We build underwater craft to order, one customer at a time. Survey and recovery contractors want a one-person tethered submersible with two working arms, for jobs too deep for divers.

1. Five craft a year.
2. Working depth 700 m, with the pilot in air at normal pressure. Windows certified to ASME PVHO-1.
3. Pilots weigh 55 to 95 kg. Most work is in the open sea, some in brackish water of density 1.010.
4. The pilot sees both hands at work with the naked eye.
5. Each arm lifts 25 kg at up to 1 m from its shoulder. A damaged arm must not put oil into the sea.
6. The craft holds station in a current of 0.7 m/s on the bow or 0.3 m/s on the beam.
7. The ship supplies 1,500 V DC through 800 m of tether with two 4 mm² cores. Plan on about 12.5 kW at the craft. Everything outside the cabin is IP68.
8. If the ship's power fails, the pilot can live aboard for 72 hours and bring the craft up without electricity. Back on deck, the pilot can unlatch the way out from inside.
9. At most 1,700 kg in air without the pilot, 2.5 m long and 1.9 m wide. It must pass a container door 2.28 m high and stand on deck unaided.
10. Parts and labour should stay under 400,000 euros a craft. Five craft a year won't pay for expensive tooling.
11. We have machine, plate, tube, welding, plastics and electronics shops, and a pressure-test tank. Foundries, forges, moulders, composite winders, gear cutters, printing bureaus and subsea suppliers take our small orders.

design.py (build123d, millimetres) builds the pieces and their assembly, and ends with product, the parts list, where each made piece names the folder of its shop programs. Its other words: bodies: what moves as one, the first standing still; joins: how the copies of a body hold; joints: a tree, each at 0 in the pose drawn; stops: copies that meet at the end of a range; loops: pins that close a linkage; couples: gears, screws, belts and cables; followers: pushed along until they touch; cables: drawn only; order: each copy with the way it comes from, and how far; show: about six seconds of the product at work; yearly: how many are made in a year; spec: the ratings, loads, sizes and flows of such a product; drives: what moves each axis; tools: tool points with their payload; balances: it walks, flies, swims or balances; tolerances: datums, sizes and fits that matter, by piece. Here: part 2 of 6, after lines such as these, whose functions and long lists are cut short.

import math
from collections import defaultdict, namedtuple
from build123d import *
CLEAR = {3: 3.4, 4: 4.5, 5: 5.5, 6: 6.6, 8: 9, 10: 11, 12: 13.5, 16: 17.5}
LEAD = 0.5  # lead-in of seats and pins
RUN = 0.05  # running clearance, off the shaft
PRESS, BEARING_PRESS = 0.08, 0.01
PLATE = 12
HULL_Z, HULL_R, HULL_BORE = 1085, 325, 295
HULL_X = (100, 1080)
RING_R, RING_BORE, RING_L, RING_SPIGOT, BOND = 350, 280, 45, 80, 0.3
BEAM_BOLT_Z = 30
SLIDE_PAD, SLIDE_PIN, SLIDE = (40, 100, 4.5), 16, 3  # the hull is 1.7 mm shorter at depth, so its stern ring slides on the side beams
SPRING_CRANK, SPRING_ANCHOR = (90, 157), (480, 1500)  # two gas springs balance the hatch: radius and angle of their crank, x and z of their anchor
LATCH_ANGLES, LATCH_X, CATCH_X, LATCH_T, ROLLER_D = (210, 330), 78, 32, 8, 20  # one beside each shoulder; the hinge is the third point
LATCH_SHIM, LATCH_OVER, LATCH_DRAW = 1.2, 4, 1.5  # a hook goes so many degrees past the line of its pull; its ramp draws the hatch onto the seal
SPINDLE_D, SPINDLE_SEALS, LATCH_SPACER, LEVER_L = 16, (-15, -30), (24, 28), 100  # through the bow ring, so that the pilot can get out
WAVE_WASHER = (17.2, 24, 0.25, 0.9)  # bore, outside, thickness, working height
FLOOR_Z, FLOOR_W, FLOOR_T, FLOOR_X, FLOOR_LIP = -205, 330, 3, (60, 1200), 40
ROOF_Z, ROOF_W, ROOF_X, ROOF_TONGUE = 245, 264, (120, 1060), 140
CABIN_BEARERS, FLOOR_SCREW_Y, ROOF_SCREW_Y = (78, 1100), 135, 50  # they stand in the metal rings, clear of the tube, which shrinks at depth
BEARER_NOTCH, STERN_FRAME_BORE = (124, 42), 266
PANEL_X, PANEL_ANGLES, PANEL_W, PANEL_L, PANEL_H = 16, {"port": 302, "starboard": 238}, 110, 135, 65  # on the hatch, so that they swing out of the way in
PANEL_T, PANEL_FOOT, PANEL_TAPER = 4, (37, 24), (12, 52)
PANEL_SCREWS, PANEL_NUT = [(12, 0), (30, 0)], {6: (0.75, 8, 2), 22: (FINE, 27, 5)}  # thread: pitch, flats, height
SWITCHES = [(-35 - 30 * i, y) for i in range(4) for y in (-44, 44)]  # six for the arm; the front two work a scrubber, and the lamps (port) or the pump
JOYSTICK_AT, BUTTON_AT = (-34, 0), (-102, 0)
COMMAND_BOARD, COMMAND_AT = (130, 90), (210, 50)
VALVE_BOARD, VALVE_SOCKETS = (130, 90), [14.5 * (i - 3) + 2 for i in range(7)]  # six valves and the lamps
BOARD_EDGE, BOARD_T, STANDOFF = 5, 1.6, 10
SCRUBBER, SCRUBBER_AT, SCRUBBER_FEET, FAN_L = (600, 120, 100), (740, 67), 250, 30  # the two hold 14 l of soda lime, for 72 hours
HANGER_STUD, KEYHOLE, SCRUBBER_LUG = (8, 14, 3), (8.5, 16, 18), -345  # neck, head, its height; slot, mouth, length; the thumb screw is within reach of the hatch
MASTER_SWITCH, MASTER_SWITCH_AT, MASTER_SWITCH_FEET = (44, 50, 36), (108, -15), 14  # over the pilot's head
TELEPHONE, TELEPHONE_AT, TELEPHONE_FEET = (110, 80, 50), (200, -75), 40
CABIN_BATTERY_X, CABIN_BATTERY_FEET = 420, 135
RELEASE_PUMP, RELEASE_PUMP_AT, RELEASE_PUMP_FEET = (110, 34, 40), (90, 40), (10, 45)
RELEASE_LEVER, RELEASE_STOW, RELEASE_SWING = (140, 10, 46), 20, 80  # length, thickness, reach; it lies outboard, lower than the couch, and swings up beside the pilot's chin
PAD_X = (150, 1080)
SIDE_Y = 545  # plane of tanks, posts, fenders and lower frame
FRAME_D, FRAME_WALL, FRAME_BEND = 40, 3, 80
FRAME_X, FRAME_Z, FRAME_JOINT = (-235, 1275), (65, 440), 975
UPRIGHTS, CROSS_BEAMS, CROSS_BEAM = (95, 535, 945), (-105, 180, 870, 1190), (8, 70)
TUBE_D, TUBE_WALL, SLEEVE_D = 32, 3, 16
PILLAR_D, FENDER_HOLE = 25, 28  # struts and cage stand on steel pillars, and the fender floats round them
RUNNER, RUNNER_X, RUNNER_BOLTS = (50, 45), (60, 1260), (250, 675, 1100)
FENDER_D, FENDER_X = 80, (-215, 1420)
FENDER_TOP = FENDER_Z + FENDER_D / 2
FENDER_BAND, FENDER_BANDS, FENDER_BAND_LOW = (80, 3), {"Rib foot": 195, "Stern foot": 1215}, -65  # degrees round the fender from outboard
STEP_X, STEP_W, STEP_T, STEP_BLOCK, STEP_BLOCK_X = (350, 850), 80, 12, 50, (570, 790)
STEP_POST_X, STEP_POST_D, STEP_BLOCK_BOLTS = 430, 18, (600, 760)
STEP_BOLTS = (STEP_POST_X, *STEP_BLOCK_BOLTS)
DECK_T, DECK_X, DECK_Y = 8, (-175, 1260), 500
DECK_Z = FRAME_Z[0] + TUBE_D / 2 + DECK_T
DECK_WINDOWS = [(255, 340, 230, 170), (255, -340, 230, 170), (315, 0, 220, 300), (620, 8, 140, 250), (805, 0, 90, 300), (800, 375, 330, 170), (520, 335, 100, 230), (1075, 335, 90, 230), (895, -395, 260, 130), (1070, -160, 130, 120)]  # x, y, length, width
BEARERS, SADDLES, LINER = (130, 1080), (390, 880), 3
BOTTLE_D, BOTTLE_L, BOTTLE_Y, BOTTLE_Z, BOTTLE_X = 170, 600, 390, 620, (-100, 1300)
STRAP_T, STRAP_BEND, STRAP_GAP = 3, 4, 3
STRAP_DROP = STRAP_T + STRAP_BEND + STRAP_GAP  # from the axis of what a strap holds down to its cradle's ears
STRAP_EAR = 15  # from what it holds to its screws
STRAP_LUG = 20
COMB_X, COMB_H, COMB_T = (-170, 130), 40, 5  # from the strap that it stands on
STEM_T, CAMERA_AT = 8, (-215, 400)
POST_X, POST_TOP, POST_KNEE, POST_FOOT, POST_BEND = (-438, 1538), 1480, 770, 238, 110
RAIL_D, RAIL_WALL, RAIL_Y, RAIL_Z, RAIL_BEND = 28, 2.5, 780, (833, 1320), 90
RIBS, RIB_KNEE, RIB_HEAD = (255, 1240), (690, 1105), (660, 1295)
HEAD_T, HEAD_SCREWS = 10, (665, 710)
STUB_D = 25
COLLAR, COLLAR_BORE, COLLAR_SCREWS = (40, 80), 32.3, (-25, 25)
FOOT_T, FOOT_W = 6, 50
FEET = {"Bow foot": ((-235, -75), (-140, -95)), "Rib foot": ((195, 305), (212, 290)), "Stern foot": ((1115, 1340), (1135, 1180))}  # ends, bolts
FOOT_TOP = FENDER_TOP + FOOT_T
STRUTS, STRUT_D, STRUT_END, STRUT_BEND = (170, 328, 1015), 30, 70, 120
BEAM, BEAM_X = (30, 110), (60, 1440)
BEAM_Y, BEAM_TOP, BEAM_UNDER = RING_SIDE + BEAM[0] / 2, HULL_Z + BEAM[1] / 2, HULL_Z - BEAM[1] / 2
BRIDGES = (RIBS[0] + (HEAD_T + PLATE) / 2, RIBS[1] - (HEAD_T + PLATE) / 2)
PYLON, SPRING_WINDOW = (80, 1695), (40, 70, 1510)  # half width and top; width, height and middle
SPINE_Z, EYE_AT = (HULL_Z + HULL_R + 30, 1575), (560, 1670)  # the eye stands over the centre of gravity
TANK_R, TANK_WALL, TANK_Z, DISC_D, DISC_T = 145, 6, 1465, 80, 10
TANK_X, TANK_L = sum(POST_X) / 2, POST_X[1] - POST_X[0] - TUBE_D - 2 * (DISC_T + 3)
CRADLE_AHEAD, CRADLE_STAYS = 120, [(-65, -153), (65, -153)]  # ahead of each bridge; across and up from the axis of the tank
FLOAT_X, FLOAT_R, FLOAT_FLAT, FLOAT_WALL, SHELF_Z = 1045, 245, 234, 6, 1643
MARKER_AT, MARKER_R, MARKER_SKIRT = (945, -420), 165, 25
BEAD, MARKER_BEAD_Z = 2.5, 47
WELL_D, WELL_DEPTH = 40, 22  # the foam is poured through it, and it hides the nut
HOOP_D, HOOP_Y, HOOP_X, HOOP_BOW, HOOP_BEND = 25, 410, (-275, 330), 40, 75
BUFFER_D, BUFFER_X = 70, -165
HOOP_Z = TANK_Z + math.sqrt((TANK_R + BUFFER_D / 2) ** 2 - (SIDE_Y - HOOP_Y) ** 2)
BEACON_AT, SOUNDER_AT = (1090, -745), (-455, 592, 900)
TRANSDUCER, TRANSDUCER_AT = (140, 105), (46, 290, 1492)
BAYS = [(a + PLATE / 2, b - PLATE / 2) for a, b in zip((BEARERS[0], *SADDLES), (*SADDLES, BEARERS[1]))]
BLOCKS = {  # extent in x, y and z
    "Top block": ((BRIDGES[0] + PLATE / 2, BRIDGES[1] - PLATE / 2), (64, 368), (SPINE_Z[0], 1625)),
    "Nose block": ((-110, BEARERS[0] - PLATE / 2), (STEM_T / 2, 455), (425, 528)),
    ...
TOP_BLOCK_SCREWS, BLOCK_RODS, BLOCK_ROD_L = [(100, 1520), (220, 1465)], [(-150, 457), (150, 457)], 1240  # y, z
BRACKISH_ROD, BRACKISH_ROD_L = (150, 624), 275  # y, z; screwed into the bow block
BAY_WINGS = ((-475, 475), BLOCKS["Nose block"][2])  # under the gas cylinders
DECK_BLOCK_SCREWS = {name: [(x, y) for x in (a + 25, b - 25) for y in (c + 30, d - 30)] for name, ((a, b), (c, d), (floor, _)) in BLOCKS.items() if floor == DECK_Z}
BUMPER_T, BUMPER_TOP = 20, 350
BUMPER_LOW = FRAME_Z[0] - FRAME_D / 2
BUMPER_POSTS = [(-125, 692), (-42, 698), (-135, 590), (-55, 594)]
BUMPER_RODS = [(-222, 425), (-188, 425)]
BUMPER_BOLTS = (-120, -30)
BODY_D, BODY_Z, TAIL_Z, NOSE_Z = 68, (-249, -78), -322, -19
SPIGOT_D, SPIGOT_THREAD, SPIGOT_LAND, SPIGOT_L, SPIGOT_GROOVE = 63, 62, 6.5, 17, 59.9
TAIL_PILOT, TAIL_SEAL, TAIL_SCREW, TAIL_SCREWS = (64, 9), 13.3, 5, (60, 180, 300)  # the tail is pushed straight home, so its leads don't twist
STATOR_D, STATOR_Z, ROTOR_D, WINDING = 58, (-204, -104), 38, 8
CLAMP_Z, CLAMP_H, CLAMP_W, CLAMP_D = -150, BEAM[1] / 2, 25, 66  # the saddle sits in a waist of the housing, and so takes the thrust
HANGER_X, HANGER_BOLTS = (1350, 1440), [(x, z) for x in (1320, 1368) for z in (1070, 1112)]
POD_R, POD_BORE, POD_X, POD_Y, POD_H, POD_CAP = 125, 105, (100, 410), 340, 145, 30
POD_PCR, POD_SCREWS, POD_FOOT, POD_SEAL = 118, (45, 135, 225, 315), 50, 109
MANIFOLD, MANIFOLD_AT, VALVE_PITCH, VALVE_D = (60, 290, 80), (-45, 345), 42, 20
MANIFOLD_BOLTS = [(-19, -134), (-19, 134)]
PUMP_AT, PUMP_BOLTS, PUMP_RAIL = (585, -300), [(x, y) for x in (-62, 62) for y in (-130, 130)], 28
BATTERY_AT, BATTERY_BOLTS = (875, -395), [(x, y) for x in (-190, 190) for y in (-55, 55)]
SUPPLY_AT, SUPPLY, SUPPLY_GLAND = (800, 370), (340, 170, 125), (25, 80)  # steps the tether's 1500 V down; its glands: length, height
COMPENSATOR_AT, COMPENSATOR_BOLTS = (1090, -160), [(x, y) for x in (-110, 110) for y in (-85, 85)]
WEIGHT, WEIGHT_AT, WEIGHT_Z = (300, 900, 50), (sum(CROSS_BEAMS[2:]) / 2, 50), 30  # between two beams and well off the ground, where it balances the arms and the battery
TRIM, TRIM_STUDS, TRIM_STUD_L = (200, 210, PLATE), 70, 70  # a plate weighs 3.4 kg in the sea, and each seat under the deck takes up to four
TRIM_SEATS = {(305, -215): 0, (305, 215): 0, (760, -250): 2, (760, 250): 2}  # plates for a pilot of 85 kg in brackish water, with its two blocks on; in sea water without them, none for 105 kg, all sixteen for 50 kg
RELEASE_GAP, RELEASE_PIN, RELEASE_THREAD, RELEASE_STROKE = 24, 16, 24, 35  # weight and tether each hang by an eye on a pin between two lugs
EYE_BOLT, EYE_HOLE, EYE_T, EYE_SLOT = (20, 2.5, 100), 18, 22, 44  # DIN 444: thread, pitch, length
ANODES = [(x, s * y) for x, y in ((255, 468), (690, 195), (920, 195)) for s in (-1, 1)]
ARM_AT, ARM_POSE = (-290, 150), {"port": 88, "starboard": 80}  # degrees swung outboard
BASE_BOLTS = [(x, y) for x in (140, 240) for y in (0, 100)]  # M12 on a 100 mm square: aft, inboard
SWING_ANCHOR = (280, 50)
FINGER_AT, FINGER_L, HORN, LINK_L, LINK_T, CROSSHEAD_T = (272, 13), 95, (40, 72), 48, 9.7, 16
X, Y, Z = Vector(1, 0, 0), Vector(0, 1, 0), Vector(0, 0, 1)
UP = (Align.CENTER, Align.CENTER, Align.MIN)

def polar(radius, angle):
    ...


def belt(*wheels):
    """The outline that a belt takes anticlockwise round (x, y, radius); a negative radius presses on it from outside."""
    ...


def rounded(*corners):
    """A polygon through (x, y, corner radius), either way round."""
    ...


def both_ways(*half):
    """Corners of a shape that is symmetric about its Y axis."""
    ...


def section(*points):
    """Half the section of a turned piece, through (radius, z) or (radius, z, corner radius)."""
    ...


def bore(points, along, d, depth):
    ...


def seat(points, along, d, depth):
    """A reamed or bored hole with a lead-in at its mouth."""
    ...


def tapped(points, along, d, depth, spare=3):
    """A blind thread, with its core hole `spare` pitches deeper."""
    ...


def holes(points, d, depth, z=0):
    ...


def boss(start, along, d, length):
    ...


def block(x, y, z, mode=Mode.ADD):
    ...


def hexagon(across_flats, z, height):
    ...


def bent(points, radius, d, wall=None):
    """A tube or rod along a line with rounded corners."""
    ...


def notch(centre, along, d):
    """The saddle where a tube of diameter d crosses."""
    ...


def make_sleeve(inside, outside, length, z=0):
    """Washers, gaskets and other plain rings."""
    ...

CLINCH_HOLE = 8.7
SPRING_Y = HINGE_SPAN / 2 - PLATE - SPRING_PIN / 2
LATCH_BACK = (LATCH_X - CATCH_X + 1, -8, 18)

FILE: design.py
def make_latch_hook():
    """X points from its spindle to the catch. The slot's outer wall is a ramp of 4 degrees that ends in a level seat."""
    reach, half, mouth_angle = LATCH_X - CATCH_X, ROLLER_D / 2 + 0.2, 46
    inner, outer = (polar(reach + k * half, -LATCH_OVER) for k in (-1, 1))
    with BuildPart() as part:
        with BuildSketch():
            add(belt((0, 0, 16), LATCH_BACK, (reach + 5, 8, 19)))
            with BuildLine():
                ThreePointArc(inner, Vector(*polar(reach, -LATCH_OVER)) + polar(half, -LATCH_OVER - 90), outer)
                RadiusArc(outer, polar(reach + half, 2), -reach - half)
                ramp = ThreePointArc(*[polar(reach + half + k * LATCH_DRAW, 2 + k * (mouth_angle - 2) / 2) for k in range(3)])
                Line(ramp @ 1, polar(reach - half, mouth_angle))
                RadiusArc(polar(reach - half, mouth_angle), inner, reach - half)
            make_face(mode=Mode.SUBTRACT)
            with Locations((21, -4)):
                Rectangle(12.9, 12.9, mode=Mode.SUBTRACT)  # takes a 1/2 inch square drive, ISO 1174
        extrude(amount=LATCH_T)
        holes([(0, 0)], SPINDLE_D, LATCH_T)
    return part.part


def make_catch_roller():
    with BuildPart() as part:
        revolve(section((5, 0), (ROLLER_D / 2, 0, 0.5), (ROLLER_D / 2, LINK_T, 0.5), (5, LINK_T)))
    return part.part


SPACER_Z = math.sqrt(RING_BORE**2 - (LATCH_SPACER[0] / 2) ** 2) - RING_R - LATCH_SPACER[1]
LEVER_Z = SPACER_Z - WAVE_WASHER[3] - PLATE / 2  # the washer, 1.72 high when free, pushes with 30 N and keeps the latch where it is set
SPINDLE_GROOVE = (12.9, 2.65)  # O-ring 12.5 x 2


def make_latch_spindle():
    """The outside of the bow ring lies on z = 0."""
    r, floor, half = (SPINDLE_D - RUN) / 2, SPINDLE_GROOVE[0] / 2, SPINDLE_GROOVE[1] / 2
    top, end = LATCH_SHIM + LATCH_T, LEVER_Z - PLATE / 2 - 1
    grooves = [p for z in SPINDLE_SEALS for p in ((r, z + half), (floor, z + half), (floor, z - half), (r, z - half))]
    with BuildPart() as part:
        revolve(section((0, top), (r - LEAD, top), (r, top - LEAD), *grooves, (r, end + LEAD), (r - LEAD, end), (0, end)))
        bore([(-SPINDLE_D, 0, LEVER_Z)], X, 6, 2 * SPINDLE_D)
    return part.part


def make_latch_lever():
    with BuildPart() as part:
        extrude(belt((0, 0, 15), (LEVER_L, 0, 9)), PLATE / 2, both=True)
        seat([(0, 0, PLATE / 2)], -Z, SPINDLE_D, PLATE)
        bore([(0, -SPINDLE_D, 0)], Y, 6, 2 * SPINDLE_D)
    return part.part


# ---------------------------------------------------------------- cabin
FLOOR_UNDER = FLOOR_Z - FLOOR_T


def chord(half, edge):
    """What lies of the ring's bore beyond the line y = edge."""
    with BuildSketch(mode=Mode.PRIVATE) as sketch:
        Circle(RING_BORE - RUN)
        with Locations((0, edge)):
            Rectangle(2 * half, RING_BORE, align=(Align.CENTER, Align.MIN if edge > 0 else Align.MAX), mode=Mode.INTERSECT)
    return sketch.sketch


def make_floor_bearer():
    """Screwed to the bow ring; the spindles of the release pumps pass through its notch."""
    floor = FLOOR_UNDER - BEARER_NOTCH[1]
    with BuildPart() as part:
        with BuildSketch():
            add(chord(FLOOR_SCREW_Y + 35, FLOOR_UNDER))
            with Locations((0, FLOOR_UNDER)):
                RectangleRounded(BEARER_NOTCH[0], 2 * BEARER_NOTCH[1], 15, mode=Mode.SUBTRACT)
        extrude(amount=PLATE / 2, both=True)
        tapped([(s * FLOOR_SCREW_Y, FLOOR_UNDER, 0) for s in (-1, 1)], -Y, 6, 15)
        bore([(0, floor, 0)], -Y, CLEAR[6], RING_BORE)
    return part.part


def make_roof_bearer():
    with BuildPart() as part:
        extrude(chord(ROOF_TONGUE / 2, ROOF_Z), PLATE / 2, both=True)
        tapped([(s * ROOF_SCREW_Y, ROOF_Z, 0) for s in (-1, 1)], Y, 6, 15)
        bore([(0, ROOF_Z, 0)], Y, CLEAR[6], RING_BORE)
    return part.part


def make_stern_frame():
    """Carries both trays, and slides in the stern ring as the hull shortens."""
    with BuildPart() as part:
        with BuildSketch(mode=Mode.PRIVATE) as opening:
            Circle(STERN_FRAME_BORE)
            with Locations((0, FLOOR_UNDER)):
                Rectangle(2 * RING_BORE, ROOF_Z - FLOOR_UNDER, align=(Align.CENTER, Align.MIN), mode=Mode.INTERSECT)
        with BuildSketch():
            Circle(RING_BORE - 0.6)
            add(opening.sketch, mode=Mode.SUBTRACT)
            with Locations((0, FLOOR_UNDER - 30)):
                SlotOverall(100, 26, mode=Mode.SUBTRACT)  # for the release lines
        extrude(amount=PLATE / 2, both=True)
        tapped([(s * FLOOR_SCREW_Y, FLOOR_UNDER, 0) for s in (-1, 1)], -Y, 6, 15)
        tapped([(s * ROOF_SCREW_Y, ROOF_Z, 0) for s in (-1, 1)], Y, 6, 15)
    return part.part


def board_holes(size, centre=(0, 0)):
    return [(centre[0] + i * (size[0] / 2 - BOARD_EDGE), centre[1] + j * (size[1] / 2 - BOARD_EDGE)) for i in (-1, 1) for j in (-1, 1)]


def pair(centre, half):
    return [(centre[0] - half, centre[1]), (centre[0] + half, centre[1])]


BATTERY_FEET = pair((CABIN_BATTERY_X, 0), CABIN_BATTERY_FEET)
PUMP_FEET = [(RELEASE_PUMP_AT[0] + x, s * RELEASE_PUMP_AT[1]) for s in (-1, 1) for x in RELEASE_PUMP_FEET]
FLOOR_HOLES = {
    CLEAR[6]: [(x, s * FLOOR_SCREW_Y) for x in CABIN_BEARERS for s in (-1, 1)],
    CLEAR[4]: BATTERY_FEET + PUMP_FEET,
    12: [(CABIN_BEARERS[0], 0)],  # passes the bearer's screw
}
ROOF_HOLES = {  # the tray hangs upside down, so its y runs to port
    CLEAR[6]: [(CABIN_BEARERS[0], 0), *((x, s * ROOF_SCREW_Y) for x in CABIN_BEARERS for s in (-1, 1))],
    CLEAR[5]: [*pair(TELEPHONE_AT, TELEPHONE_FEET), *pair(MASTER_SWITCH_AT, MASTER_SWITCH_FEET)],
    3: board_holes(COMMAND_BOARD, COMMAND_AT),
}
SCRUBBERS = [(SCRUBBER_AT[0], s * SCRUBBER_AT[1]) for s in (-1, 1)]
SCRUBBER_NUTS = [(x + SCRUBBER_LUG, y) for x, y in SCRUBBERS]
ROOF_ENDS = (CABIN_BEARERS[0] - 12, CABIN_BEARERS[1] + 12)


def channel(width, height, t):
    """Section of a bent U that stands on y = 0, with an inside radius of t."""
    return rounded(*both_ways((width / 2 - t, t, t), (width / 2 - t, height, 0), (width / 2, height, 0), (width / 2, 0, 2 * t)))


def make_couch_tray():
    with BuildPart() as part:
        extrude(Plane.YZ.offset(FLOOR_X[0]) * channel(FLOOR_W, FLOOR_LIP, FLOOR_T).face(), FLOOR_X[1] - FLOOR_X[0], dir=X)
        for d, points in FLOOR_HOLES.items():
            holes(points, d, FLOOR_T)
    return part.part


def keyholes():
    """A scrubber is lifted into their mouths and pushed aft."""
    slot, mouth_, length = KEYHOLE
    with BuildSketch(mode=Mode.PRIVATE) as sketch:
        for x, y in (p for centre in SCRUBBERS for p in pair(centre, SCRUBBER_FEET)):
            with Locations((x - length / 2, y)):
                SlotCenterToCenter(length, slot)
            with Locations((x - length, y)):
                Circle(mouth_ / 2)
    return sketch.sketch


def make_roof_tray():
    with BuildPart() as part:
        extrude(Plane.YZ.offset(ROOF_X[0]) * channel(ROOF_W, FLOOR_LIP, FLOOR_T).face(), ROOF_X[1] - ROOF_X[0], dir=X)
        block(ROOF_ENDS, (-ROOF_TONGUE / 2, ROOF_TONGUE / 2), (0, FLOOR_T))
        for d, points in ROOF_HOLES.items():
            holes(points, d, FLOOR_T)
        holes(SCRUBBER_NUTS, CLINCH_HOLE, FLOOR_T)
        extrude(keyholes(), FLOOR_T, dir=Z, mode=Mode.SUBTRACT)
    return part.part


def make_couch_pad():
    with BuildPart() as part:
        with BuildSketch(Plane.YZ):
            RectangleRounded(240, 40, 8, align=(Align.CENTER, Align.MIN))
        extrude(amount=PAD_X[1] - PAD_X[0])
    return part.part


PANEL_HOLES = {6.2: SWITCHES, 22.3: [JOYSTICK_AT, BUTTON_AT]}


def make_control_panel():
    """A Z of sheet: its narrow foot points aft, its top forward."""
    t, (length, width), (low, high) = PANEL_T, PANEL_FOOT, PANEL_TAPER
    side = rounded((length, 0, 0), (length, t, 0), (0, t, t), (0, PANEL_H, 2 * t), (-PANEL_L, PANEL_H, 0), (-PANEL_L, PANEL_H - t, 0), (-t, PANEL_H - t, t), (-t, 0, 2 * t))
    front = rounded(*both_ways((width / 2, 0, 0), (width / 2, low, 0), (PANEL_W / 2, high, 0), (PANEL_W / 2, PANEL_H, 0)))
    with BuildPart() as part:
        extrude(Plane.XZ * side.face(), PANEL_W / 2, both=True)
        extrude(Plane.YZ * front.face(), PANEL_L, both=True, mode=Mode.INTERSECT)
        holes(PANEL_SCREWS, CLEAR[5], t)
        for d, points in PANEL_HOLES.items():
            holes(points, d, t, PANEL_H - t)
    return part.part


def make_rate_switch():
    with BuildPart() as part:
        block((-6.5, 6.5), (-6, 6), (-PANEL_T - 14, -PANEL_T))
        boss((0, 0, -PANEL_T), Z, 6, PANEL_T + 6)
        boss((0, 0, 6), Z, 3, 12)
    return part.part


def make_panel_nut(d):
    with BuildPart() as part:
        hexagon(PANEL_NUT[d][1], 0, PANEL_NUT[d][2])
        holes([(0, 0)], d, PANEL_NUT[d][2])
    return part.part


def panel_unit(*head):
    """What sits in a 22 mm panel hole: its head, its thread, and its contacts behind the panel."""
    revolve(section((0, -36), (9.5, -36), (9.5, -14), (11, -14), (11, 0), *head))


def make_joystick():
    with BuildPart() as part:
        panel_unit((21, 0), (21, 4), (6, 22), (6, 34), (13, 44, 6), (13, 72, 10), (0, 72))
    return part.part


def make_stop_button():
    with BuildPart() as part:
        panel_unit((15, 0), (15, 11), (9, 11), (9, 20), (20, 22), (20, 39, 10), (0, 39))
    return part.part


def make_depth_gauge():
    with BuildPart() as part:
        panel_unit((27, 0), (27, 22, 3), (23, 22), (23, 20), (0, 20))
    return part.part


def make_board(size):
    with BuildPart() as part:
        with BuildSketch():
            Rectangle(*size)
        extrude(amount=BOARD_T)
        holes(board_holes(size), 3.2, BOARD_T)
    return part.part


def make_command_board():
    return make_board(COMMAND_BOARD)


def make_valve_board():
    return make_board(VALVE_BOARD)


def foot_strip(half, width, d, t=3):
    """The foot of a bought unit, with a screw hole at each end."""
    block((-half - 1.5 * d, half + 1.5 * d), (-width / 2, width / 2), (0, t))
    holes(pair((0, 0), half), d, t)


def cased(size, feet=None):
    """The case of a bought unit, which lies against z = 0; its feet are two tapped holes."""
    Box(*size, align=UP)
    fillet([e for e in edges().filter_by(Axis.X) if e.center().Z > 0], 6)
    if feet:
        holes(pair((0, 0), feet), 5, 12)


def make_scrubber():
    """It hangs by two studs, and a thumb screw through its lug keeps it from sliding off."""
    (length, _, height), (neck, head, t) = SCRUBBER, HANGER_STUD
    with BuildPart() as part:
        cased(SCRUBBER)
        for x in (-SCRUBBER_FEET, SCRUBBER_FEET):
            boss((x, 0, 0), -Z, neck, FLOOR_T + 0.1)
            boss((x, 0, -FLOOR_T - 0.1), -Z, head, t)
        block((SCRUBBER_LUG - 12, -length / 2), (-15, 15), (0, t))
        holes([(SCRUBBER_LUG, 0)], CLEAR[6], t)
        boss((-length / 2, 0, height / 2), -X, 84, FAN_L)
        bore([(-length / 2 - FAN_L, 0, height / 2)], X, 74, 6)
        bore([(length / 2, 0, height / 2)], -X, 84, 4)
    return part.part


def make_telephone():
    with BuildPart() as part:
        cased(TELEPHONE, TELEPHONE_FEET)
        for y in (-20, 20):
            boss((-TELEPHONE[0] / 2, y, TELEPHONE[2] / 2), -X, 18, 12)  # volume, and the headset's socket
    return part.part


def make_master_switch():
    height = MASTER_SWITCH[2]
    with BuildPart() as part:
        cased(MASTER_SWITCH, MASTER_SWITCH_FEET)
        boss((0, 0, height), Z, 30, 4)
        block((-18, 18), (-4, 4), (height + 4, height + 16))  # its handle
    return part.part


RELEASE_AXIS = -RELEASE_PUMP[2] / 2 - 2


def make_release_pump():
    """Under the couch; X runs aft from its front."""
    length, width, height = RELEASE_PUMP
    with BuildPart() as part:
        block((0, length), (-width / 2, width / 2), (-height, 0))
        bore([(0, 0, RELEASE_AXIS)], X, 12, 30)
        bore([(x, 0, 0) for x in RELEASE_PUMP_FEET], -Z, 4, 11)
    return part.part


def make_release_lever():
    """A ratchet on the pump's spindle; the worst release, 6.4 N m, takes 50 N on its grip."""
    length, thick, reach = RELEASE_LEVER
    with BuildPart() as part:
        boss((0, 0, -30), Z, 12 - RUN, 30 + reach)
        with BuildSketch(Plane.XY.offset(reach)):
            Circle(17)
            add(belt((0, 0, 7), (length, 0, 11)))
        extrude(amount=thick)
        boss((0, 0, reach + thick), Z, 14, 5)  # reverses it
    return part.part


def make_cabin_battery():
    with BuildPart() as part:
        block((-CABIN_BATTERY_FEET - 10, CABIN_BATTERY_FEET + 10), (-35, 35), (-55, 0))
        bore([(*p, 0) for p in pair((0, 0), CABIN_BATTERY_FEET)], -Z, 4, 12)
    return part.part


# ---------------------------------------------------------------- lower frame
FENDER_BOLTS = sorted([*STRUTS, *STEP_BOLTS, *(x for _, bolts in FEET.values() for x in bolts)])
SLEEVES = [*((x, FRAME_Z[0], SLEEVE_D) for x in (*BUMPER_BOLTS, *RUNNER_BOLTS)), *((x, FRAME_Z[1], PILLAR_D) for x in FENDER_BOLTS)]


def loop_path(end):
    return [(FRAME_JOINT, 0, FRAME_Z[0]), (end, 0, FRAME_Z[0]), (end, 0, FRAME_Z[1]), (FRAME_JOINT, 0, FRAME_Z[1])]


def loop_holes(end):
    return [sleeve for sleeve in SLEEVES if (sleeve[0] < FRAME_JOINT) == (end < FRAME_JOINT)]


def side_loop(end):
    with BuildPart() as part:
        add(bent(loop_path(end), FRAME_BEND, FRAME_D, FRAME_WALL))
        for x, z, d in loop_holes(end):
            bore([(x, 0, z - FRAME_D / 2 - 1)], Z, d, FRAME_D + 2)
    return part.part


def make_frame_sleeve():
    """Welded through a tube of the frame: its bolt can't crush the tube, and the sea stays out."""
    return make_sleeve(CLEAR[10], SLEEVE_D, FRAME_D, -FRAME_D / 2)


def make_frame_pillar():
    """Welded through the upper tube; it reaches through the fender, so that no load is clamped through plastic."""
    return make_sleeve(CLEAR[10], PILLAR_D, FRAME_D + FENDER_D, -FRAME_D / 2)


def make_fore_loop():
    return side_loop(FRAME_X[0])


def make_aft_loop():
    return side_loop(FRAME_X[1])


NOTCH_STOCK = 10  # a notched tube is sawn this far short of the axis that it meets


def make_upright():
    span = FRAME_Z[1] - FRAME_Z[0]
    with BuildPart() as part:
        add(make_sleeve(TUBE_D - 2 * TUBE_WALL, TUBE_D, span - 2 * NOTCH_STOCK, NOTCH_STOCK))
        for z in (0, span):
            notch((0, 0, z), X, FRAME_D)
    return part.part


def make_cross_beam():
    """A web under the deck, which is its flange. X is across, Y up."""
    top, heel = DECK_Z - DECK_T, FRAME_Z[0] - TUBE_D / 2
    with BuildPart() as part:
        with BuildSketch():
            add(rounded(*both_ways((220, top - CROSS_BEAM[1], 100), (DECK_Y - 20, heel, 100), (SIDE_Y, heel, 0), (SIDE_Y, top, 0))))
            with Locations((-SIDE_Y, FRAME_Z[0]), (SIDE_Y, FRAME_Z[0])):
                Circle(FRAME_D / 2, mode=Mode.SUBTRACT)
        extrude(amount=CROSS_BEAM[0] / 2, both=True)
    return part.part


def shifted(points, centre):
    return [(centre[0] + x, centre[1] + y) for x, y in points]


def on_deck(side, points):
    """Points of an arm's base (aft, inboard) in the plan of the craft."""
    return [(ARM_AT[0] + x, side * (ARM_AT[1] - y)) for x, y in points]


POD_CAPS = (POD_X[0] - POD_CAP / 2, POD_X[1] + POD_CAP / 2)
DECK_HOLES = {
    CLEAR[12]: [p for s in (-1, 1) for p in on_deck(s, BASE_BOLTS)],
    30: [p for s in (-1, 1) for p in on_deck(s, [SWING_ANCHOR])],
    CLEAR[8]: [(x, s * POD_Y + y) for x in POD_CAPS for s in (-1, 1) for y in (-POD_FOOT, POD_FOOT)] + sum(DECK_BLOCK_SCREWS.values(), []),
    10: [p for centre in TRIM_SEATS for p in pair(centre, TRIM_STUDS)],
    8: [*ANODES, *shifted(PUMP_BOLTS, PUMP_AT), *shifted(BATTERY_BOLTS, BATTERY_AT), *shifted(BATTERY_BOLTS, SUPPLY_AT), *shifted(COMPENSATOR_BOLTS, COMPENSATOR_AT),
        *(p for s in (-1, 1) for p in shifted(MANIFOLD_BOLTS, (MANIFOLD_AT[0], s * MANIFOLD_AT[1])))],
}


def make_deck():
    with BuildPart() as part:
        with BuildSketch():
            with Locations((sum(DECK_X) / 2, 0)):
                RectangleRounded(DECK_X[1] - DECK_X[0], 2 * DECK_Y, 20)
            for x, y, length, width in DECK_WINDOWS:
                with Locations((x, y)):
                    RectangleRounded(length, width, 40, mode=Mode.SUBTRACT)
            with Locations(WEIGHT_AT):
                Rectangle(EYE_SLOT, RELEASE_GAP, mode=Mode.SUBTRACT)
        extrude(amount=DECK_T)
        for d, points in DECK_HOLES.items():
            holes(points, d, DECK_T)
    return part.part


def cradle_screws(y, z, radius):
    return [(s * (y + k * (radius + STRAP_EAR)), z - STRAP_DROP, 0) for s in (-1, 1) for k in (-1, 1)]


def bulkhead(middle, cradle=None, windows=()):
    """A plate across the lower frame that cradles a gas cylinder on each side. X is across, Y up."""
    low, high, ear, reach = FRAME_Z[1] - 16, FRAME_Z[1] + 16, BOTTLE_Z - STRAP_DROP, BOTTLE_D / 2 + STRAP_EAR + 12
    with BuildPart() as part:
        with BuildSketch():
            add(rounded(*both_ways((SIDE_Y, low, 0), (SIDE_Y, high, 0), (BOTTLE_Y + reach, high, 3), (BOTTLE_Y + reach, ear, 3), *middle)))
            for y, z, d in ((SIDE_Y, FRAME_Z[1], FRAME_D), (BOTTLE_Y, BOTTLE_Z, BOTTLE_D)):
                with Locations((-y, z), (y, z)):
                    Circle(d / 2, mode=Mode.SUBTRACT)
            for y, z, width, height in [(BOTTLE_Y - 10, 480, 190, 55), *windows]:
                with Locations((-y, z), (y, z)):
                    RectangleRounded(width, height, 25, mode=Mode.SUBTRACT)
            if cradle:
                with Locations((0, HULL_Z)):
                    Circle(cradle, mode=Mode.SUBTRACT)
        extrude(amount=PLATE / 2, both=True)
        tapped(cradle_screws(BOTTLE_Y, BOTTLE_Z, BOTTLE_D / 2), -Y, 6, 14)
        holes(BLOCK_RODS, CLEAR[12], PLATE, -PLATE / 2)
    return part.part


STEM_TOP, SADDLE_TOP = 700, 1015


def make_bearer():
    inner = BOTTLE_Y - BOTTLE_D / 2 - STRAP_EAR - 12
    return bulkhead([(inner, BOTTLE_Z - STRAP_DROP, 3), (inner - 30, 490, 30), (50, 490, 30), (30, STEM_TOP, 10)])

def make_saddle():
    ear = BOTTLE_Z - STRAP_DROP
    return bulkhead([(255, ear, 10), (255, 800, 60), (345, 900, 150), (365, SADDLE_TOP, 6)], HULL_R + LINER, [(120, 605, 215, 220)])


def make_liner():
    with BuildPart() as part:
        revolve(section((HULL_R, -PLATE / 2), (HULL_R + LINER, -PLATE / 2), (HULL_R + LINER, PLATE / 2), (HULL_R, PLATE / 2)), revolution_arc=140)
    return part.part


CAMERA_SCREWS = [(CAMERA_AT[0] + x, CAMERA_AT[1] + 25) for x in (10, 40)]


def make_stem_plate():
    back = BEARERS[0] - PLATE / 2
    with BuildPart() as part:
        extrude(rounded((back, 430, 0), (back, STEM_TOP - 10, 0), (-70, STEM_TOP - 10, 10), (-70, 470, 30), (CAMERA_AT[0] - 8, 442, 8), (CAMERA_AT[0] - 8, 408, 8)), STEM_T / 2, both=True)
        holes([(-15, z) for z in (540, 595, 650)], 36, STEM_T, -STEM_T / 2)
        holes(CAMERA_SCREWS, 6, STEM_T, -STEM_T / 2)
    return part.part


def make_runner():
    with BuildPart() as part:
        extrude(Plane.XZ * rounded((RUNNER_X[0] + RUNNER[1] / 2, 0, 0), (RUNNER_X[1] - RUNNER[1] / 2, 0, 0), (RUNNER_X[1] + RUNNER[1] / 2, RUNNER[1], 0), (RUNNER_X[0] - RUNNER[1] / 2, RUNNER[1], 0)).face(), RUNNER[0] / 2, both=True)
        holes([(x, 0) for x in RUNNER_BOLTS], CLEAR[10], RUNNER[1])
        holes([(x, 0) for x in RUNNER_BOLTS], 20, RUNNER[1] - BUMPER_T)
    return part.part


def mitre(point, outward):
    split(bisect_by=Plane(origin=point, z_dir=outward), keep=Keep.BOTTOM)


def make_fender():
    with BuildPart() as part:
        boss((FENDER_X[0] - FENDER_D, 0, 0), X, FENDER_D, FENDER_X[1] - FENDER_X[0] + 2 * FENDER_D)
        mitre((FENDER_X[0], 0, 0), (-1, 0, -1))
        mitre((FENDER_X[1], 0, 0), (1, 0, -1))
        holes([(x, 0) for x in FENDER_BOLTS], FENDER_HOLE, FENDER_D + 2, -FENDER_D / 2 - 1)
    return part.part


FENDER_BAND_ARC = math.degrees(math.asin(FENDER_D / (FENDER_D + 2 * FENDER_BAND[1]))) - FENDER_BAND_LOW


def make_fender_band():
    """Hangs from a foot of the cage, and takes the chafe on the fender's outer side."""
    (width, t), r = FENDER_BAND, FENDER_D / 2
    with BuildPart() as part:
        revolve(section((r, -width / 2), (r + t, -width / 2), (r + t, width / 2), (r, width / 2)), revolution_arc=FENDER_BAND_ARC)
    return part.part


def make_step_block():
    with BuildPart() as part:
        block(STEP_BLOCK_X, (-STEP_BLOCK / 2, STEP_BLOCK / 2), (0, STEP_BLOCK))
        holes([(x, 0) for x in STEP_BLOCK_BOLTS], 10, STEP_BLOCK)
    return part.part


def make_step_post():
    return make_sleeve(10, STEP_POST_D, STEP_BLOCK)


def make_step():
    """A foot of 1 kN on its front end bends it with 42 MPa."""
    with BuildPart() as part:
        with BuildSketch():
            with Locations((sum(STEP_X) / 2, 0)):
                RectangleRounded(STEP_X[1] - STEP_X[0], STEP_W, 12)
        extrude(amount=STEP_T)
        holes([(x, 0) for x in STEP_BOLTS], CLEAR[10], STEP_T)
    return part.part


def block_inserts(name):
    """Mouth, way in and size of each threaded insert."""
    if name == "Top block":
        return [(Vector(x, y, z), way, 10) for x, way in zip(BLOCKS[name][0], (X, -X)) for y, z in TOP_BLOCK_SCREWS]
    if name == "Bow block":
        return [(Vector(BAYS[0][0], s * BRACKISH_ROD[0], BRACKISH_ROD[1]), X, 12) for s in (-1, 1)]
    return [(Vector(*p, DECK_Z), Z, 8) for p in DECK_BLOCK_SCREWS.get(name, ())]


def make_foam_block(name):
    (start, end), _, _ = BLOCKS[name]
    with BuildPart() as part:
        block(*BLOCKS[name])
        for mouth_, way, d in block_inserts(name):
            bore([mouth_], way, d, 2.5 * d)
        if name == "Top block":
            holes([(x, BEAM_Y) for x in BRIDGES], TUBE_D + 4, SHELF_Z)  # relieves the corners above the bridges' posts
        if (start, end) in BAYS:
            block((start, end), *BAY_WINGS)
        if (start, end) in BAYS or name == "Nose block":
            bore([(start, y, z) for y, z in BLOCK_RODS], X, CLEAR[12], end - start)
        if name == "Brackish block":
            bore([(start, *BRACKISH_ROD)], X, CLEAR[12], end - start)
    return part.part


def make_gas_cylinder():
    """Its foot lies on z = 0; the valve sits in an M25 x 2 neck."""
    r = BOTTLE_D / 2
    with BuildPart() as part:
        revolve(section((0, 0), (r, 0, r - 10), (r, BOTTLE_L - 20, r - 25), (20, BOTTLE_L - 20), (20, BOTTLE_L), (0, BOTTLE_L)))
        revolve(section((0, 7), (r - 6, 7, r - 16), (r - 6, BOTTLE_L - 28, r - 32), (12.5, BOTTLE_L - 28), (12.5, BOTTLE_L), (0, BOTTLE_L)), mode=Mode.SUBTRACT)
    return part.part


def make_cylinder_valve():
    with BuildPart() as part:
        boss((0, 0, 0), -Z, 25, 22)
        hexagon(30, 0, 48)
        boss((0, 0, 28), X, 18, 36)  # outlet
        boss((0, 0, 48), Z, 14, 8)
        boss((0, 0, 56), Z, 44, 16)  # hand wheel
    return part.part


def strap(radius, width):
    """A band over half a round of that radius, with an ear at each end. X is across, Y up."""
    t, r, end = STRAP_T, STRAP_BEND, radius + STRAP_EAR + 9
    with BuildPart() as part:
        with BuildSketch():
            with BuildLine():
                CenterArc((0, 0), radius, 90, -90)
                CenterArc((radius + t + r, 0), r + t, 180, 90)
                Polyline((radius + t + r, -r - t), (end, -r - t), (end, -r), (radius + t + r, -r))
                CenterArc((radius + t + r, 0), r, 270, -90)
                CenterArc((0, 0), radius + t, 0, 90)
                mirror(about=Plane.YZ)
            make_face()
        extrude(amount=width / 2, both=True)
        bore([(s * (radius + STRAP_EAR), -r - t, 0) for s in (-1, 1)], Y, CLEAR[6], t)
    return part.part


STRAP_W = {"bottle": 25, "tank": 30, "thruster": 20}


def make_bottle_strap():
    return strap(BOTTLE_D / 2, STRAP_W["bottle"])


def make_bottle_comb():
    """Stands on a strap; cables are laced into its scallops. X aft, Y up."""
    with BuildPart() as part:
        with BuildSketch():
            add(rounded((COMB_X[0], 0, 3), (COMB_X[1], 0, 3), (COMB_X[1], COMB_H, 14), (COMB_X[0], COMB_H, 14)))
            with Locations((sum(COMB_X) / 2, COMB_H + 6)):
                with GridLocations(75, 1, 3, 1):
                    Circle(24, mode=Mode.SUBTRACT)
            with Locations((sum(COMB_X) / 2, COMB_H / 2)):
                with GridLocations(75, 1, 4, 1):
                    Circle(6, mode=Mode.SUBTRACT)
        extrude(amount=COMB_T / 2, both=True)
    return part.part


LUG_X = STRAP_GAP + STRAP_T  # the outer face of a tank strap's lug
LUG_ANGLE = math.degrees(math.acos((LUG_X + STRAP_BEND) / (TANK_R + STRAP_T + STRAP_BEND)))
LUG_BEND = polar(TANK_R + STRAP_T + STRAP_BEND, LUG_ANGLE)
LUG_BOLT = LUG_BEND[1] + STRAP_LUG / 2


def make_tank_strap():
    """Half a band: an ear for the cradle, and a lug that a bolt draws toward its twin's on top of the tank. X is across, Y up."""
    t, r, ear, end, top = STRAP_T, STRAP_BEND, TANK_R + STRAP_T + STRAP_BEND, TANK_R + STRAP_EAR + 9, LUG_BEND[1] + STRAP_LUG
    with BuildPart() as part:
        with BuildSketch():
            with BuildLine():
                for radius, bend, lug in ((TANK_R, r + t, STRAP_GAP), (TANK_R + t, r, LUG_X)):
                    Line((end, -bend), (ear, -bend))
                    CenterArc((ear, 0), bend, 180, 90)
                    CenterArc((0, 0), radius, 0, LUG_ANGLE)
                    CenterArc(LUG_BEND, bend, 180, LUG_ANGLE)
                    Line((lug, LUG_BEND[1]), (lug, top))
                Line((end, -r), (end, -r - t))
                Line((STRAP_GAP, top), (LUG_X, top))
            make_face()
        extrude(amount=STRAP_W["tank"] / 2, both=True)
        bore([(TANK_R + STRAP_EAR, -r - t, 0)], Y, CLEAR[6], t)
        bore([(STRAP_GAP, LUG_BOLT, 0)], X, CLEAR[6], t)
    return part.part


def make_thruster_strap():
    return strap(CLAMP_D / 2, STRAP_W["thruster"])


def make_bumper_plate():
    """X aft, Y outboard; the slot passes the frame's front upright."""
    with BuildPart() as part:
        with BuildSketch():
            add(rounded((15, 735, 12), (-392, 692, 140), (-392, 462, 70), (-272, 462, 25), (-248, 400, 22), (-162, 400, 22), (-162, 470, 0), (-130, 520, 10), (-5, 520, 12)))
            with Locations(Location((FRAME_X[0] + 50, SIDE_Y - 50), -45)):
                SlotCenterToCenter(100 * math.sqrt(2), FRAME_D + 6, mode=Mode.SUBTRACT)
        extrude(amount=BUMPER_T / 2, both=True)
        holes(BUMPER_POSTS + BUMPER_RODS, CLEAR[8], BUMPER_T, -BUMPER_T / 2)
        holes([(x, SIDE_Y) for x in BUMPER_BOLTS], CLEAR[10], BUMPER_T, -BUMPER_T / 2)
    return part.part


BUMPER_GAP = BUMPER_TOP - BUMPER_T - BUMPER_LOW


def pillar(d):
    with BuildPart() as part:
        boss((0, 0, 0), Z, d, BUMPER_GAP)
        chamfer(part.edges().filter_by(GeomType.CIRCLE), LEAD)
        tapped([(0, 0, 0)], Z, 8, 24)
        tapped([(0, 0, BUMPER_GAP)], -Z, 8, 24)
    return part.part


def make_bumper_post():
    return pillar(32)


def make_bumper_rod():
    return pillar(16)


# ---------------------------------------------------------------- cage
POST_SLOPE = Vector(POST_FOOT, 0, FOOT_TOP - POST_KNEE).normalized()
POST_PATH = [(0, 0, POST_TOP), (0, 0, POST_KNEE), tuple(Vector(POST_FOOT, 0, FOOT_TOP) + POST_SLOPE * 18)]
FLOOD_HOLES = [Vector(POST_FOOT, 0, FOOT_TOP) - POST_SLOPE * 45, Vector(0, 0, POST_TOP - 70)]
RAIL_PATH = [(POST_X[0] + 4, SIDE_Y + 4, 0), (POST_X[0] + RAIL_Y - SIDE_Y, RAIL_Y, 0), (POST_X[1] - RAIL_Y + SIDE_Y, RAIL_Y, 0), (POST_X[1] - 4, SIDE_Y + 4, 0)]
RIB_POINTS = [Vector(0, SIDE_Y, FOOT_TOP), Vector(0, *RIB_KNEE), Vector(0, *RIB_HEAD)]
RIB_WAYS = [(b - a).normalized() for a, b in zip(RIB_POINTS, RIB_POINTS[1:])]
RIB_LENGTHS = [(b - a).length for a, b in zip(RIB_POINTS, RIB_POINTS[1:])]
RIB_LEANS = [math.degrees(math.atan2(way.Y, way.Z)) for way in RIB_WAYS]
RIB_MITRES = [(RIB_LEANS[0], (RIB_LEANS[0] - RIB_LEANS[1]) / 2), ((RIB_LEANS[1] - RIB_LEANS[0]) / 2, RIB_LEANS[1])]
STUB_Y = SIDE_Y + (RAIL_Z[0] - FOOT_TOP) * RIB_WAYS[0].Y / RIB_WAYS[0].Z
STRUT_PATH = [(0, SIDE_Y, FENDER_TOP), (0, SIDE_Y, FENDER_TOP + STRUT_END), (0, BEAM_Y, BEAM_UNDER - STRUT_END), (0, BEAM_Y, BEAM_UNDER)]


def make_post():
    with BuildPart() as part:
        add(bent(POST_PATH, POST_BEND, TUBE_D, TUBE_WALL))
        mitre((0, 0, FOOT_TOP), -Z)
        bore([p - Y * TUBE_D for p in FLOOD_HOLES], Y, CLEAR[5], 2 * TUBE_D)
    return part.part


def make_tube_plug():
    r = (TUBE_D + PRESS) / 2 - TUBE_WALL
    with BuildPart() as part:
        barbs = [p for z in (-14, -10, -6) for p in ((r - 1, z), (r, z + 2), (r, z + 3), (r - 1, z + 3))]
        revolve(section((0, -14), *barbs, (r - 1, 0), (TUBE_D / 2, 0), (TUBE_D / 2, 7, 6), (0, 7)))
    return part.part


def make_collar():
    """Set on a post or rib by two screws, then welded; the rails butt against those on the posts."""
    with BuildPart() as part:
        add(make_sleeve(COLLAR_BORE, *COLLAR, -COLLAR[1] / 2))
        bore([(0, 0, z) for z in COLLAR_SCREWS], X, 6, COLLAR[0])
    return part.part


def make_band_clamp(d):
    return make_sleeve(d, d + 1.4, 12, -6)


def make_clamp_worm(d):
    with BuildPart() as part:
        boss((d / 2 + 4.5, -12, 0), Y, 9, 24)
        holes([(0, 0)], d + 1.4, 12, -6)
    return part.part


def make_rail():
    with BuildPart() as part:
        add(bent(RAIL_PATH, RAIL_BEND, RAIL_D, RAIL_WALL))
        for x in POST_X:
            notch((x, SIDE_Y, 0), Z, COLLAR[0])
    return part.part


def rib_tube(length, mitres):
    with BuildPart() as part:
        add(make_sleeve(TUBE_D - 2 * TUBE_WALL, TUBE_D, length + 2 * TUBE_D, -TUBE_D))
        for z, angle, out in zip((0, length), mitres, (-1, 1)):
            mitre((0, 0, z), (0, -out * math.tan(math.radians(angle)), out))
    return part.part


def make_lower_rib():
    return rib_tube(RIB_LENGTHS[0], RIB_MITRES[0])


def make_upper_rib():
    return rib_tube(RIB_LENGTHS[1], RIB_MITRES[1])


STUB_ENDS = (STUB_Y + 4, RAIL_Y - 4)


def make_rail_stub():
    with BuildPart() as part:
        boss((0, STUB_ENDS[0], 0), Y, STUB_D, STUB_ENDS[1] - STUB_ENDS[0])
        bore([(0, STUB_Y, 0)], Y, STUB_D - 2 * RAIL_WALL, RAIL_Y - STUB_Y)
        notch((0, STUB_Y, 0), RIB_WAYS[0], TUBE_D)
        notch((0, RAIL_Y, 0), X, RAIL_D)
    return part.part


def make_rib_head():
    z = RAIL_Z[1]
    with BuildPart() as part:
        with BuildSketch():
            add(rounded((635, RIB_HEAD[1], 3), (730, RIB_HEAD[1], 20), (RAIL_Y, z - 12, 0), (RAIL_Y, z + 12, 0), (730, z + 22, 20), (635, z + 22, 8)))
            with Locations((RAIL_Y, z)):
                Circle(RAIL_D / 2, mode=Mode.SUBTRACT)
        extrude(amount=HEAD_T / 2, both=True)
        holes([(y, z) for y in HEAD_SCREWS], CLEAR[10], HEAD_T, -HEAD_T / 2)
    return part.part


def foot(name):
    ends, bolts = FEET[name]
    with BuildPart() as part:
        with BuildSketch():
            with Locations((sum(ends) / 2, 0)):
                RectangleRounded(ends[1] - ends[0], FOOT_W, 8)
        extrude(amount=FOOT_T)
        holes([(x, 0) for x in bolts], CLEAR[10], FOOT_T)
    return part.part


def make_bow_foot():
    return foot("Bow foot")


def make_rib_foot():
    return foot("Rib foot")


def make_stern_foot():
    return foot("Stern foot")


def make_tank_disc():
    with BuildPart() as part:
        boss((0, 0, 0), Z, DISC_D, DISC_T)
    return part.part


def make_strut():
    with BuildPart() as part:
        add(bent(STRUT_PATH, STRUT_BEND, STRUT_D))  # solid, to take its threads
        tapped([STRUT_PATH[0]], Z, 10, 24)
        tapped([STRUT_PATH[-1]], -Z, 10, 24)
    return part.part


RING_BOLTS, RING_SLIDES = ([(x, z) for z in (-BEAM_BOLT_Z, BEAM_BOLT_Z)] for x in (HULL_X[0] - RING_L / 2, HULL_X[1] + RING_L / 2))
SLIDE_SLOT = (SLIDE_PIN + 0.1 + 2 * SLIDE, SLIDE_PIN + 0.1)


def make_side_beam():
    with BuildPart() as part:
        block(BEAM_X, (-BEAM[0] / 2, BEAM[0] / 2), (-BEAM[1] / 2, BEAM[1] / 2))
        bore([(x, -BEAM[0] / 2, z) for x, z in RING_BOLTS], Y, CLEAR[12], BEAM[0])
        bore([(x, -BEAM[0] / 2, z - HULL_Z) for x, z in HANGER_BOLTS], Y, 8, BEAM[0])
        with BuildSketch(Plane.XZ):
            with Locations(*RING_SLIDES):
                SlotOverall(*SLIDE_SLOT)
        extrude(amount=BEAM[0], both=True, mode=Mode.SUBTRACT)
        holes([(x, 0) for x in STRUTS + BRIDGES], CLEAR[10], BEAM[1], -BEAM[1] / 2)
    return part.part


def make_bridge():
    """Arches over the hull and reaches under a tank to the rib on each side. X is across, Y up."""
    shoulder, tip, toe = TANK_Z - STRAP_DROP, HEAD_SCREWS[1] + 15, 2 * RAIL_Z[1] - RIB_HEAD[1]
    with BuildPart() as part:
        with BuildSketch():
            add(rounded(*both_ways((tip, RIB_HEAD[1], 10), (tip, toe, 10), (SIDE_Y, toe, 0), (SIDE_Y, shoulder, 0), (330, shoulder, 60), (PYLON[0], SPINE_Z[1], 30), (*PYLON, 8))))
            with Locations((0, HULL_Z)):
                Circle(SPINE_Z[0] - HULL_Z, mode=Mode.SUBTRACT)
            with Locations((-SIDE_Y, TANK_Z), (SIDE_Y, TANK_Z)):
                Circle(TANK_R + 3, mode=Mode.SUBTRACT)
            with Locations((-290, 1400), (290, 1400)):
                Circle(35, mode=Mode.SUBTRACT)  # cable ways
            with Locations((-SPRING_Y, SPRING_WINDOW[2]), (SPRING_Y, SPRING_WINDOW[2])):
                SlotOverall(SPRING_WINDOW[1], SPRING_WINDOW[0], rotation=90, mode=Mode.SUBTRACT)
        extrude(amount=PLATE / 2, both=True)
        holes([(s * y, RAIL_Z[1]) for y in HEAD_SCREWS for s in (-1, 1)], 10, PLATE, -PLATE / 2)
        holes([(s * y, z) for y, z in TOP_BLOCK_SCREWS + shifted(CRADLE_STAYS, (SIDE_Y, TANK_Z)) for s in (-1, 1)], CLEAR[10], PLATE, -PLATE / 2)
    return part.part


def make_tank_cradle():
    """X is across and Y up from the tank's axis."""
    half = TANK_R + STRAP_EAR + 11
    with BuildPart() as part:
        with BuildSketch():
            add(rounded(*both_ways((half, RIB_HEAD[1] - TANK_Z, 40), (half, -STRAP_DROP, 3))))
            Circle(TANK_R, mode=Mode.SUBTRACT)
        extrude(amount=PLATE / 2, both=True)
        holes(CRADLE_STAYS, CLEAR[10], PLATE, -PLATE / 2)
        tapped([(s * (TANK_R + STRAP_EAR), -STRAP_DROP, 0) for s in (-1, 1)], -Y, 6, 14)
    return part.part


def make_cradle_stay():
    length = CRADLE_AHEAD - PLATE
    with BuildPart() as part:
        boss((0, 0, 0), Z, STUB_D, length)
        tapped([(0, 0, 0)], Z, 10, 22)
        tapped([(0, 0, length)], -Z, 10, 22)
    return part.part


BRIDGE_POST_L = RIB_HEAD[1] - BEAM_TOP


def make_bridge_post():
    with BuildPart() as part:
        boss((0, 0, 0), Z, TUBE_D, BRIDGE_POST_L)
        tapped([(0, 0, 0)], Z, 10, 24)
    return part.part


def make_spine():
    """The lifting beam, for twice the craft's weight, with its eye and a pad for the floats' shelf. X aft, Y up."""
    (fore, aft), (low, high), pad, (x, z) = BLOCKS["Top block"][0], SPINE_Z, SHELF_Z - PLATE, EYE_AT
    with BuildPart() as part:
        extrude(belt((fore, low, 0), (aft, low, 0), (aft, low + 80, 0), (FLOAT_X + 100, pad - 40, -45), (FLOAT_X + 50, pad, 0), (FLOAT_X - 50, pad, 0), (FLOAT_X - 105, pad - 25, -45),
                     (x + 115, z, -60), (x, z, 45), (x - 115, z - 15, -60), (fore, high - 10, 0)), PLATE / 2, both=True)
        holes([EYE_AT], 40, PLATE, -PLATE / 2)
        holes([(x + 120 * i, low + 70) for i in (1, 2, 3, 4)], 56, PLATE, -PLATE / 2)
        holes([SPRING_ANCHOR], STUB_D + 0.4, PLATE, -PLATE / 2)
    return part.part


def make_float_shelf():
    with BuildPart() as part:
        extrude(belt((FLOAT_X, 0, 65), (*MARKER_AT, 45)), PLATE)
        holes([(FLOAT_X, 0), MARKER_AT], 12, PLATE)
    return part.part


HOOP_LUG_Y = HOOP_Y - HOOP_D / 2 - 1 - HEAD_T / 2


def make_hoop_lug():
    face = BRIDGES[0] + PLATE / 2
    with BuildPart() as part:
        with BuildSketch():
            add(rounded((face, 1390, 0), (HOOP_X[1] + 18, 1420, 30), (HOOP_X[1] + 18, HOOP_Z + 18, 16), (HOOP_X[1] - 18, HOOP_Z + 18, 16), (face + 28, 1455, 12), (face, 1455, 0)))
        extrude(amount=HEAD_T / 2, both=True)
        holes([(HOOP_X[1], HOOP_Z)], 12.1, HEAD_T, -HEAD_T / 2)
    return part.part


HOOP_PATH = [(20, -HOOP_Y, 0), (HOOP_X[0] - HOOP_X[1], -HOOP_Y, 0), (HOOP_X[0] - HOOP_X[1] - HOOP_BOW, 0, 0), (HOOP_X[0] - HOOP_X[1], HOOP_Y, 0), (20, HOOP_Y, 0)]


def make_hoop():
    with BuildPart() as part:
        add(bent(HOOP_PATH, HOOP_BEND, HOOP_D))
        for s in (-1, 1):
            bore([(0, s * (HOOP_Y + HOOP_D), 0)], Y * -s, 10, 2 * HOOP_D)
    return part.part


def make_buffer():
    with BuildPart() as part:
        revolve(section((HOOP_D / 2, -30), (BUFFER_D / 2, -30, 16), (BUFFER_D / 2, 30, 16), (HOOP_D / 2, 30)))
    return part.part


def tank_body(inset=0):
    with BuildPart(mode=Mode.PRIVATE) as part:
        with BuildSketch():
            SlotOverall(TANK_L - 2 * inset, 2 * (TANK_R - inset))
            split(bisect_by=Plane.XZ)
        revolve(axis=Axis.X)
    return part.part


def make_tank():
    with BuildPart() as part:
        add(tank_body())
        add(tank_body(TANK_WALL), mode=Mode.SUBTRACT)
        bore([(-TANK_L / 2 - 1, 0, 0)], X, 25, 3 * TANK_WALL)  # filling hole
    return part.part


def make_tank_foam():
    return tank_body(TANK_WALL + 0.1)


def float_body(inset=0):
    """A ball with a flat to stand on, z = 0."""
    with BuildPart(mode=Mode.PRIVATE) as part:
        with Locations((0, 0, FLOAT_FLAT)):
            Sphere(FLOAT_R - inset)
            if not inset:
                Torus(FLOAT_R, BEAD, rotation=(90, 0, 0))  # where the mould parts
        mitre((0, 0, inset), -Z)
    return part.part


def marker_body(inset=0):
    r = MARKER_R - inset
    with BuildPart(mode=Mode.PRIVATE) as part:
        with BuildSketch(Plane.XZ):
            with BuildLine():
                FilletPolyline((0, inset), (50, inset), (r - 2, inset + 5), (r, MARKER_SKIRT), radius=14 - inset)
                CenterArc((0, MARKER_SKIRT), r, 0, 90)
                Line((0, MARKER_SKIRT + r), (0, inset))
            make_face()
            if not inset:
                with Locations((math.sqrt(r**2 - (MARKER_BEAD_Z - MARKER_SKIRT) ** 2), MARKER_BEAD_Z)):
                    Circle(BEAD)
        revolve()
    return part.part


FLOAT_H, MARKER_H = FLOAT_FLAT + FLOAT_R, MARKER_SKIRT + MARKER_R


def buoy(body, height, inset=None):
    """A moulded shell or, with an inset, its core of foam; a tie rod passes through both."""
    with BuildPart() as part:
        add(body(inset or 0))
        if not inset:
            add(body(FLOAT_WALL), mode=Mode.SUBTRACT)
        holes([(0, 0)], CLEAR[12], height, -1)
        holes([(0, 0)], WELL_D, WELL_DEPTH + 2 * BEAD, height - WELL_DEPTH)
    return part.part


def make_float():
    return buoy(float_body, FLOAT_H)


def make_marker():
    return buoy(marker_body, MARKER_H)


def make_float_foam():
    return buoy(float_body, FLOAT_H, FLOAT_WALL + 0.1)


def make_marker_foam():
    return buoy(marker_body, MARKER_H, FLOAT_WALL + 0.1)


def make_beacon_lug():
    with BuildPart() as part:
        extrude(belt((0, 0, 22), (-22, -BEACON_AT[1] - RAIL_Y - 4, 6), (22, -BEACON_AT[1] - RAIL_Y - 4, 6)), PLATE)
        holes([(0, 0)], 12, PLATE)
    return part.part


def make_sounder_lug():
    post = (POST_X[0] - SOUNDER_AT[0], SIDE_Y - SOUNDER_AT[1])
    with BuildPart() as part:
        with BuildSketch():
            add(belt((0, 0, 22), (*post, 13)))
            with Locations(post):
                Circle(TUBE_D / 2, mode=Mode.SUBTRACT)
        extrude(amount=PLATE)
        holes([(0, 0)], 12, PLATE)
    return part.part


def make_transducer_lug():
    face, (x, y, _) = BRIDGES[0] - PLATE / 2, TRANSDUCER_AT
    with BuildPart() as part:
        extrude(belt((face, y - 105, 0), (face, y - 45, 0), (x, y, 28)), PLATE)
        holes([(x, y)], 12, PLATE)
    return part.part


def make_transducer():
    r, height = TRANSDUCER[0] / 2, TRANSDUCER[1]
    with BuildPart() as part:
        revolve(section((0, -PLATE), (6, -PLATE), (6, 0), (r, 0, 4), (r, 30), (r - 4, 30), (r - 4, height, 35), (0, height)))
    return part.part


def make_beacon():
    with BuildPart() as part:
        revolve(section((0, -PLATE), (6, -PLATE), (6, 0), (24, 0), (24, 60), (26, 60), (26, 72), (24, 72), (24, 184), (26, 184), (26, 196), (24, 196), (24, 250, 5), (0, 250)))
        boss((0, 0, 190), X - Y, 10, 44)
        boss((*polar(44, -45), 190), X - Y, 22, 10)  # the knob of its upper band
    return part.part


def make_sounder():
    with BuildPart() as part:
        revolve(section((0, -PLATE), (6, -PLATE), (6, 0), (21, 0), (21, 215), (27, 220), (27, 250, 6), (0, 250)))
        with Locations((0, 0, 245)):
            Torus(42, 2.5)  # wire guard
        block((-42, 42), (-1, 1), (244, 246))
    return part.part


# ---------------------------------------------------------------- thruster
def spigot(z, way):
    """Corners of the threaded, sealed spigot that leaves a shoulder at z."""
    land = (SPIGOT_D - RUN) / 2
    steps = [(land, 0), (land, 1.85), (SPIGOT_GROOVE / 2, 1.85), (SPIGOT_GROOVE / 2, 4.5), (land, 4.5), (land, SPIGOT_LAND), (29.7, SPIGOT_LAND), (29.7, SPIGOT_LAND + 2.65),
             (SPIGOT_THREAD / 2, SPIGOT_LAND + 2.65), (SPIGOT_THREAD / 2, SPIGOT_L - 1), (SPIGOT_THREAD / 2 - 1, SPIGOT_L)]
    return [(r, z + way * depth) for r, depth in steps]


def mouth(z, way):
    """Corners of the bore that takes such a spigot."""
    steps = [(SPIGOT_D / 2 + LEAD, 0), (SPIGOT_D / 2, 1), (SPIGOT_D / 2, SPIGOT_LAND), (SPIGOT_THREAD / 2, SPIGOT_LAND), (SPIGOT_THREAD / 2, SPIGOT_L + 1), (31.3, SPIGOT_L + 1),
             (31.3, SPIGOT_L + 4.15), (STATOR_D / 2 + LEAD, SPIGOT_L + 4.15), (STATOR_D / 2, SPIGOT_L + 4.15 + LEAD)]
    return [(r, z + way * depth) for r, depth in steps]


def tail_spigot():
    """Corners of the tail's plain spigot: the pilot that takes the screws, then the seal, which passes their holes in a wider bore."""
    pilot, land, (first, last) = (TAIL_PILOT[0] - 2 * RUN) / 2, (SPIGOT_D - RUN) / 2, (TAIL_SEAL + k * PISTON_GROOVE[1] / 2 for k in (-1, 1))
    steps = [(pilot, 0), (pilot, TAIL_PILOT[1] - 1), (land, TAIL_PILOT[1] - 0.5), (land, first), (SPIGOT_GROOVE / 2, first), (SPIGOT_GROOVE / 2, last), (land, last), (land, SPIGOT_L - LEAD), (land - LEAD, SPIGOT_L)]
    return [(r, BODY_Z[0] + depth) for r, depth in steps]


def tail_mouth():
    steps = [(TAIL_PILOT[0] / 2 + LEAD, 0), (TAIL_PILOT[0] / 2, 1), (TAIL_PILOT[0] / 2, TAIL_PILOT[1]), (SPIGOT_D / 2, TAIL_PILOT[1] + 1.5), (SPIGOT_D / 2, SPIGOT_L + 2), (STATOR_D / 2 + LEAD, SPIGOT_L + 2), (STATOR_D / 2, SPIGOT_L + 2 + LEAD)]
    return [(r, BODY_Z[0] + depth) for r, depth in steps]
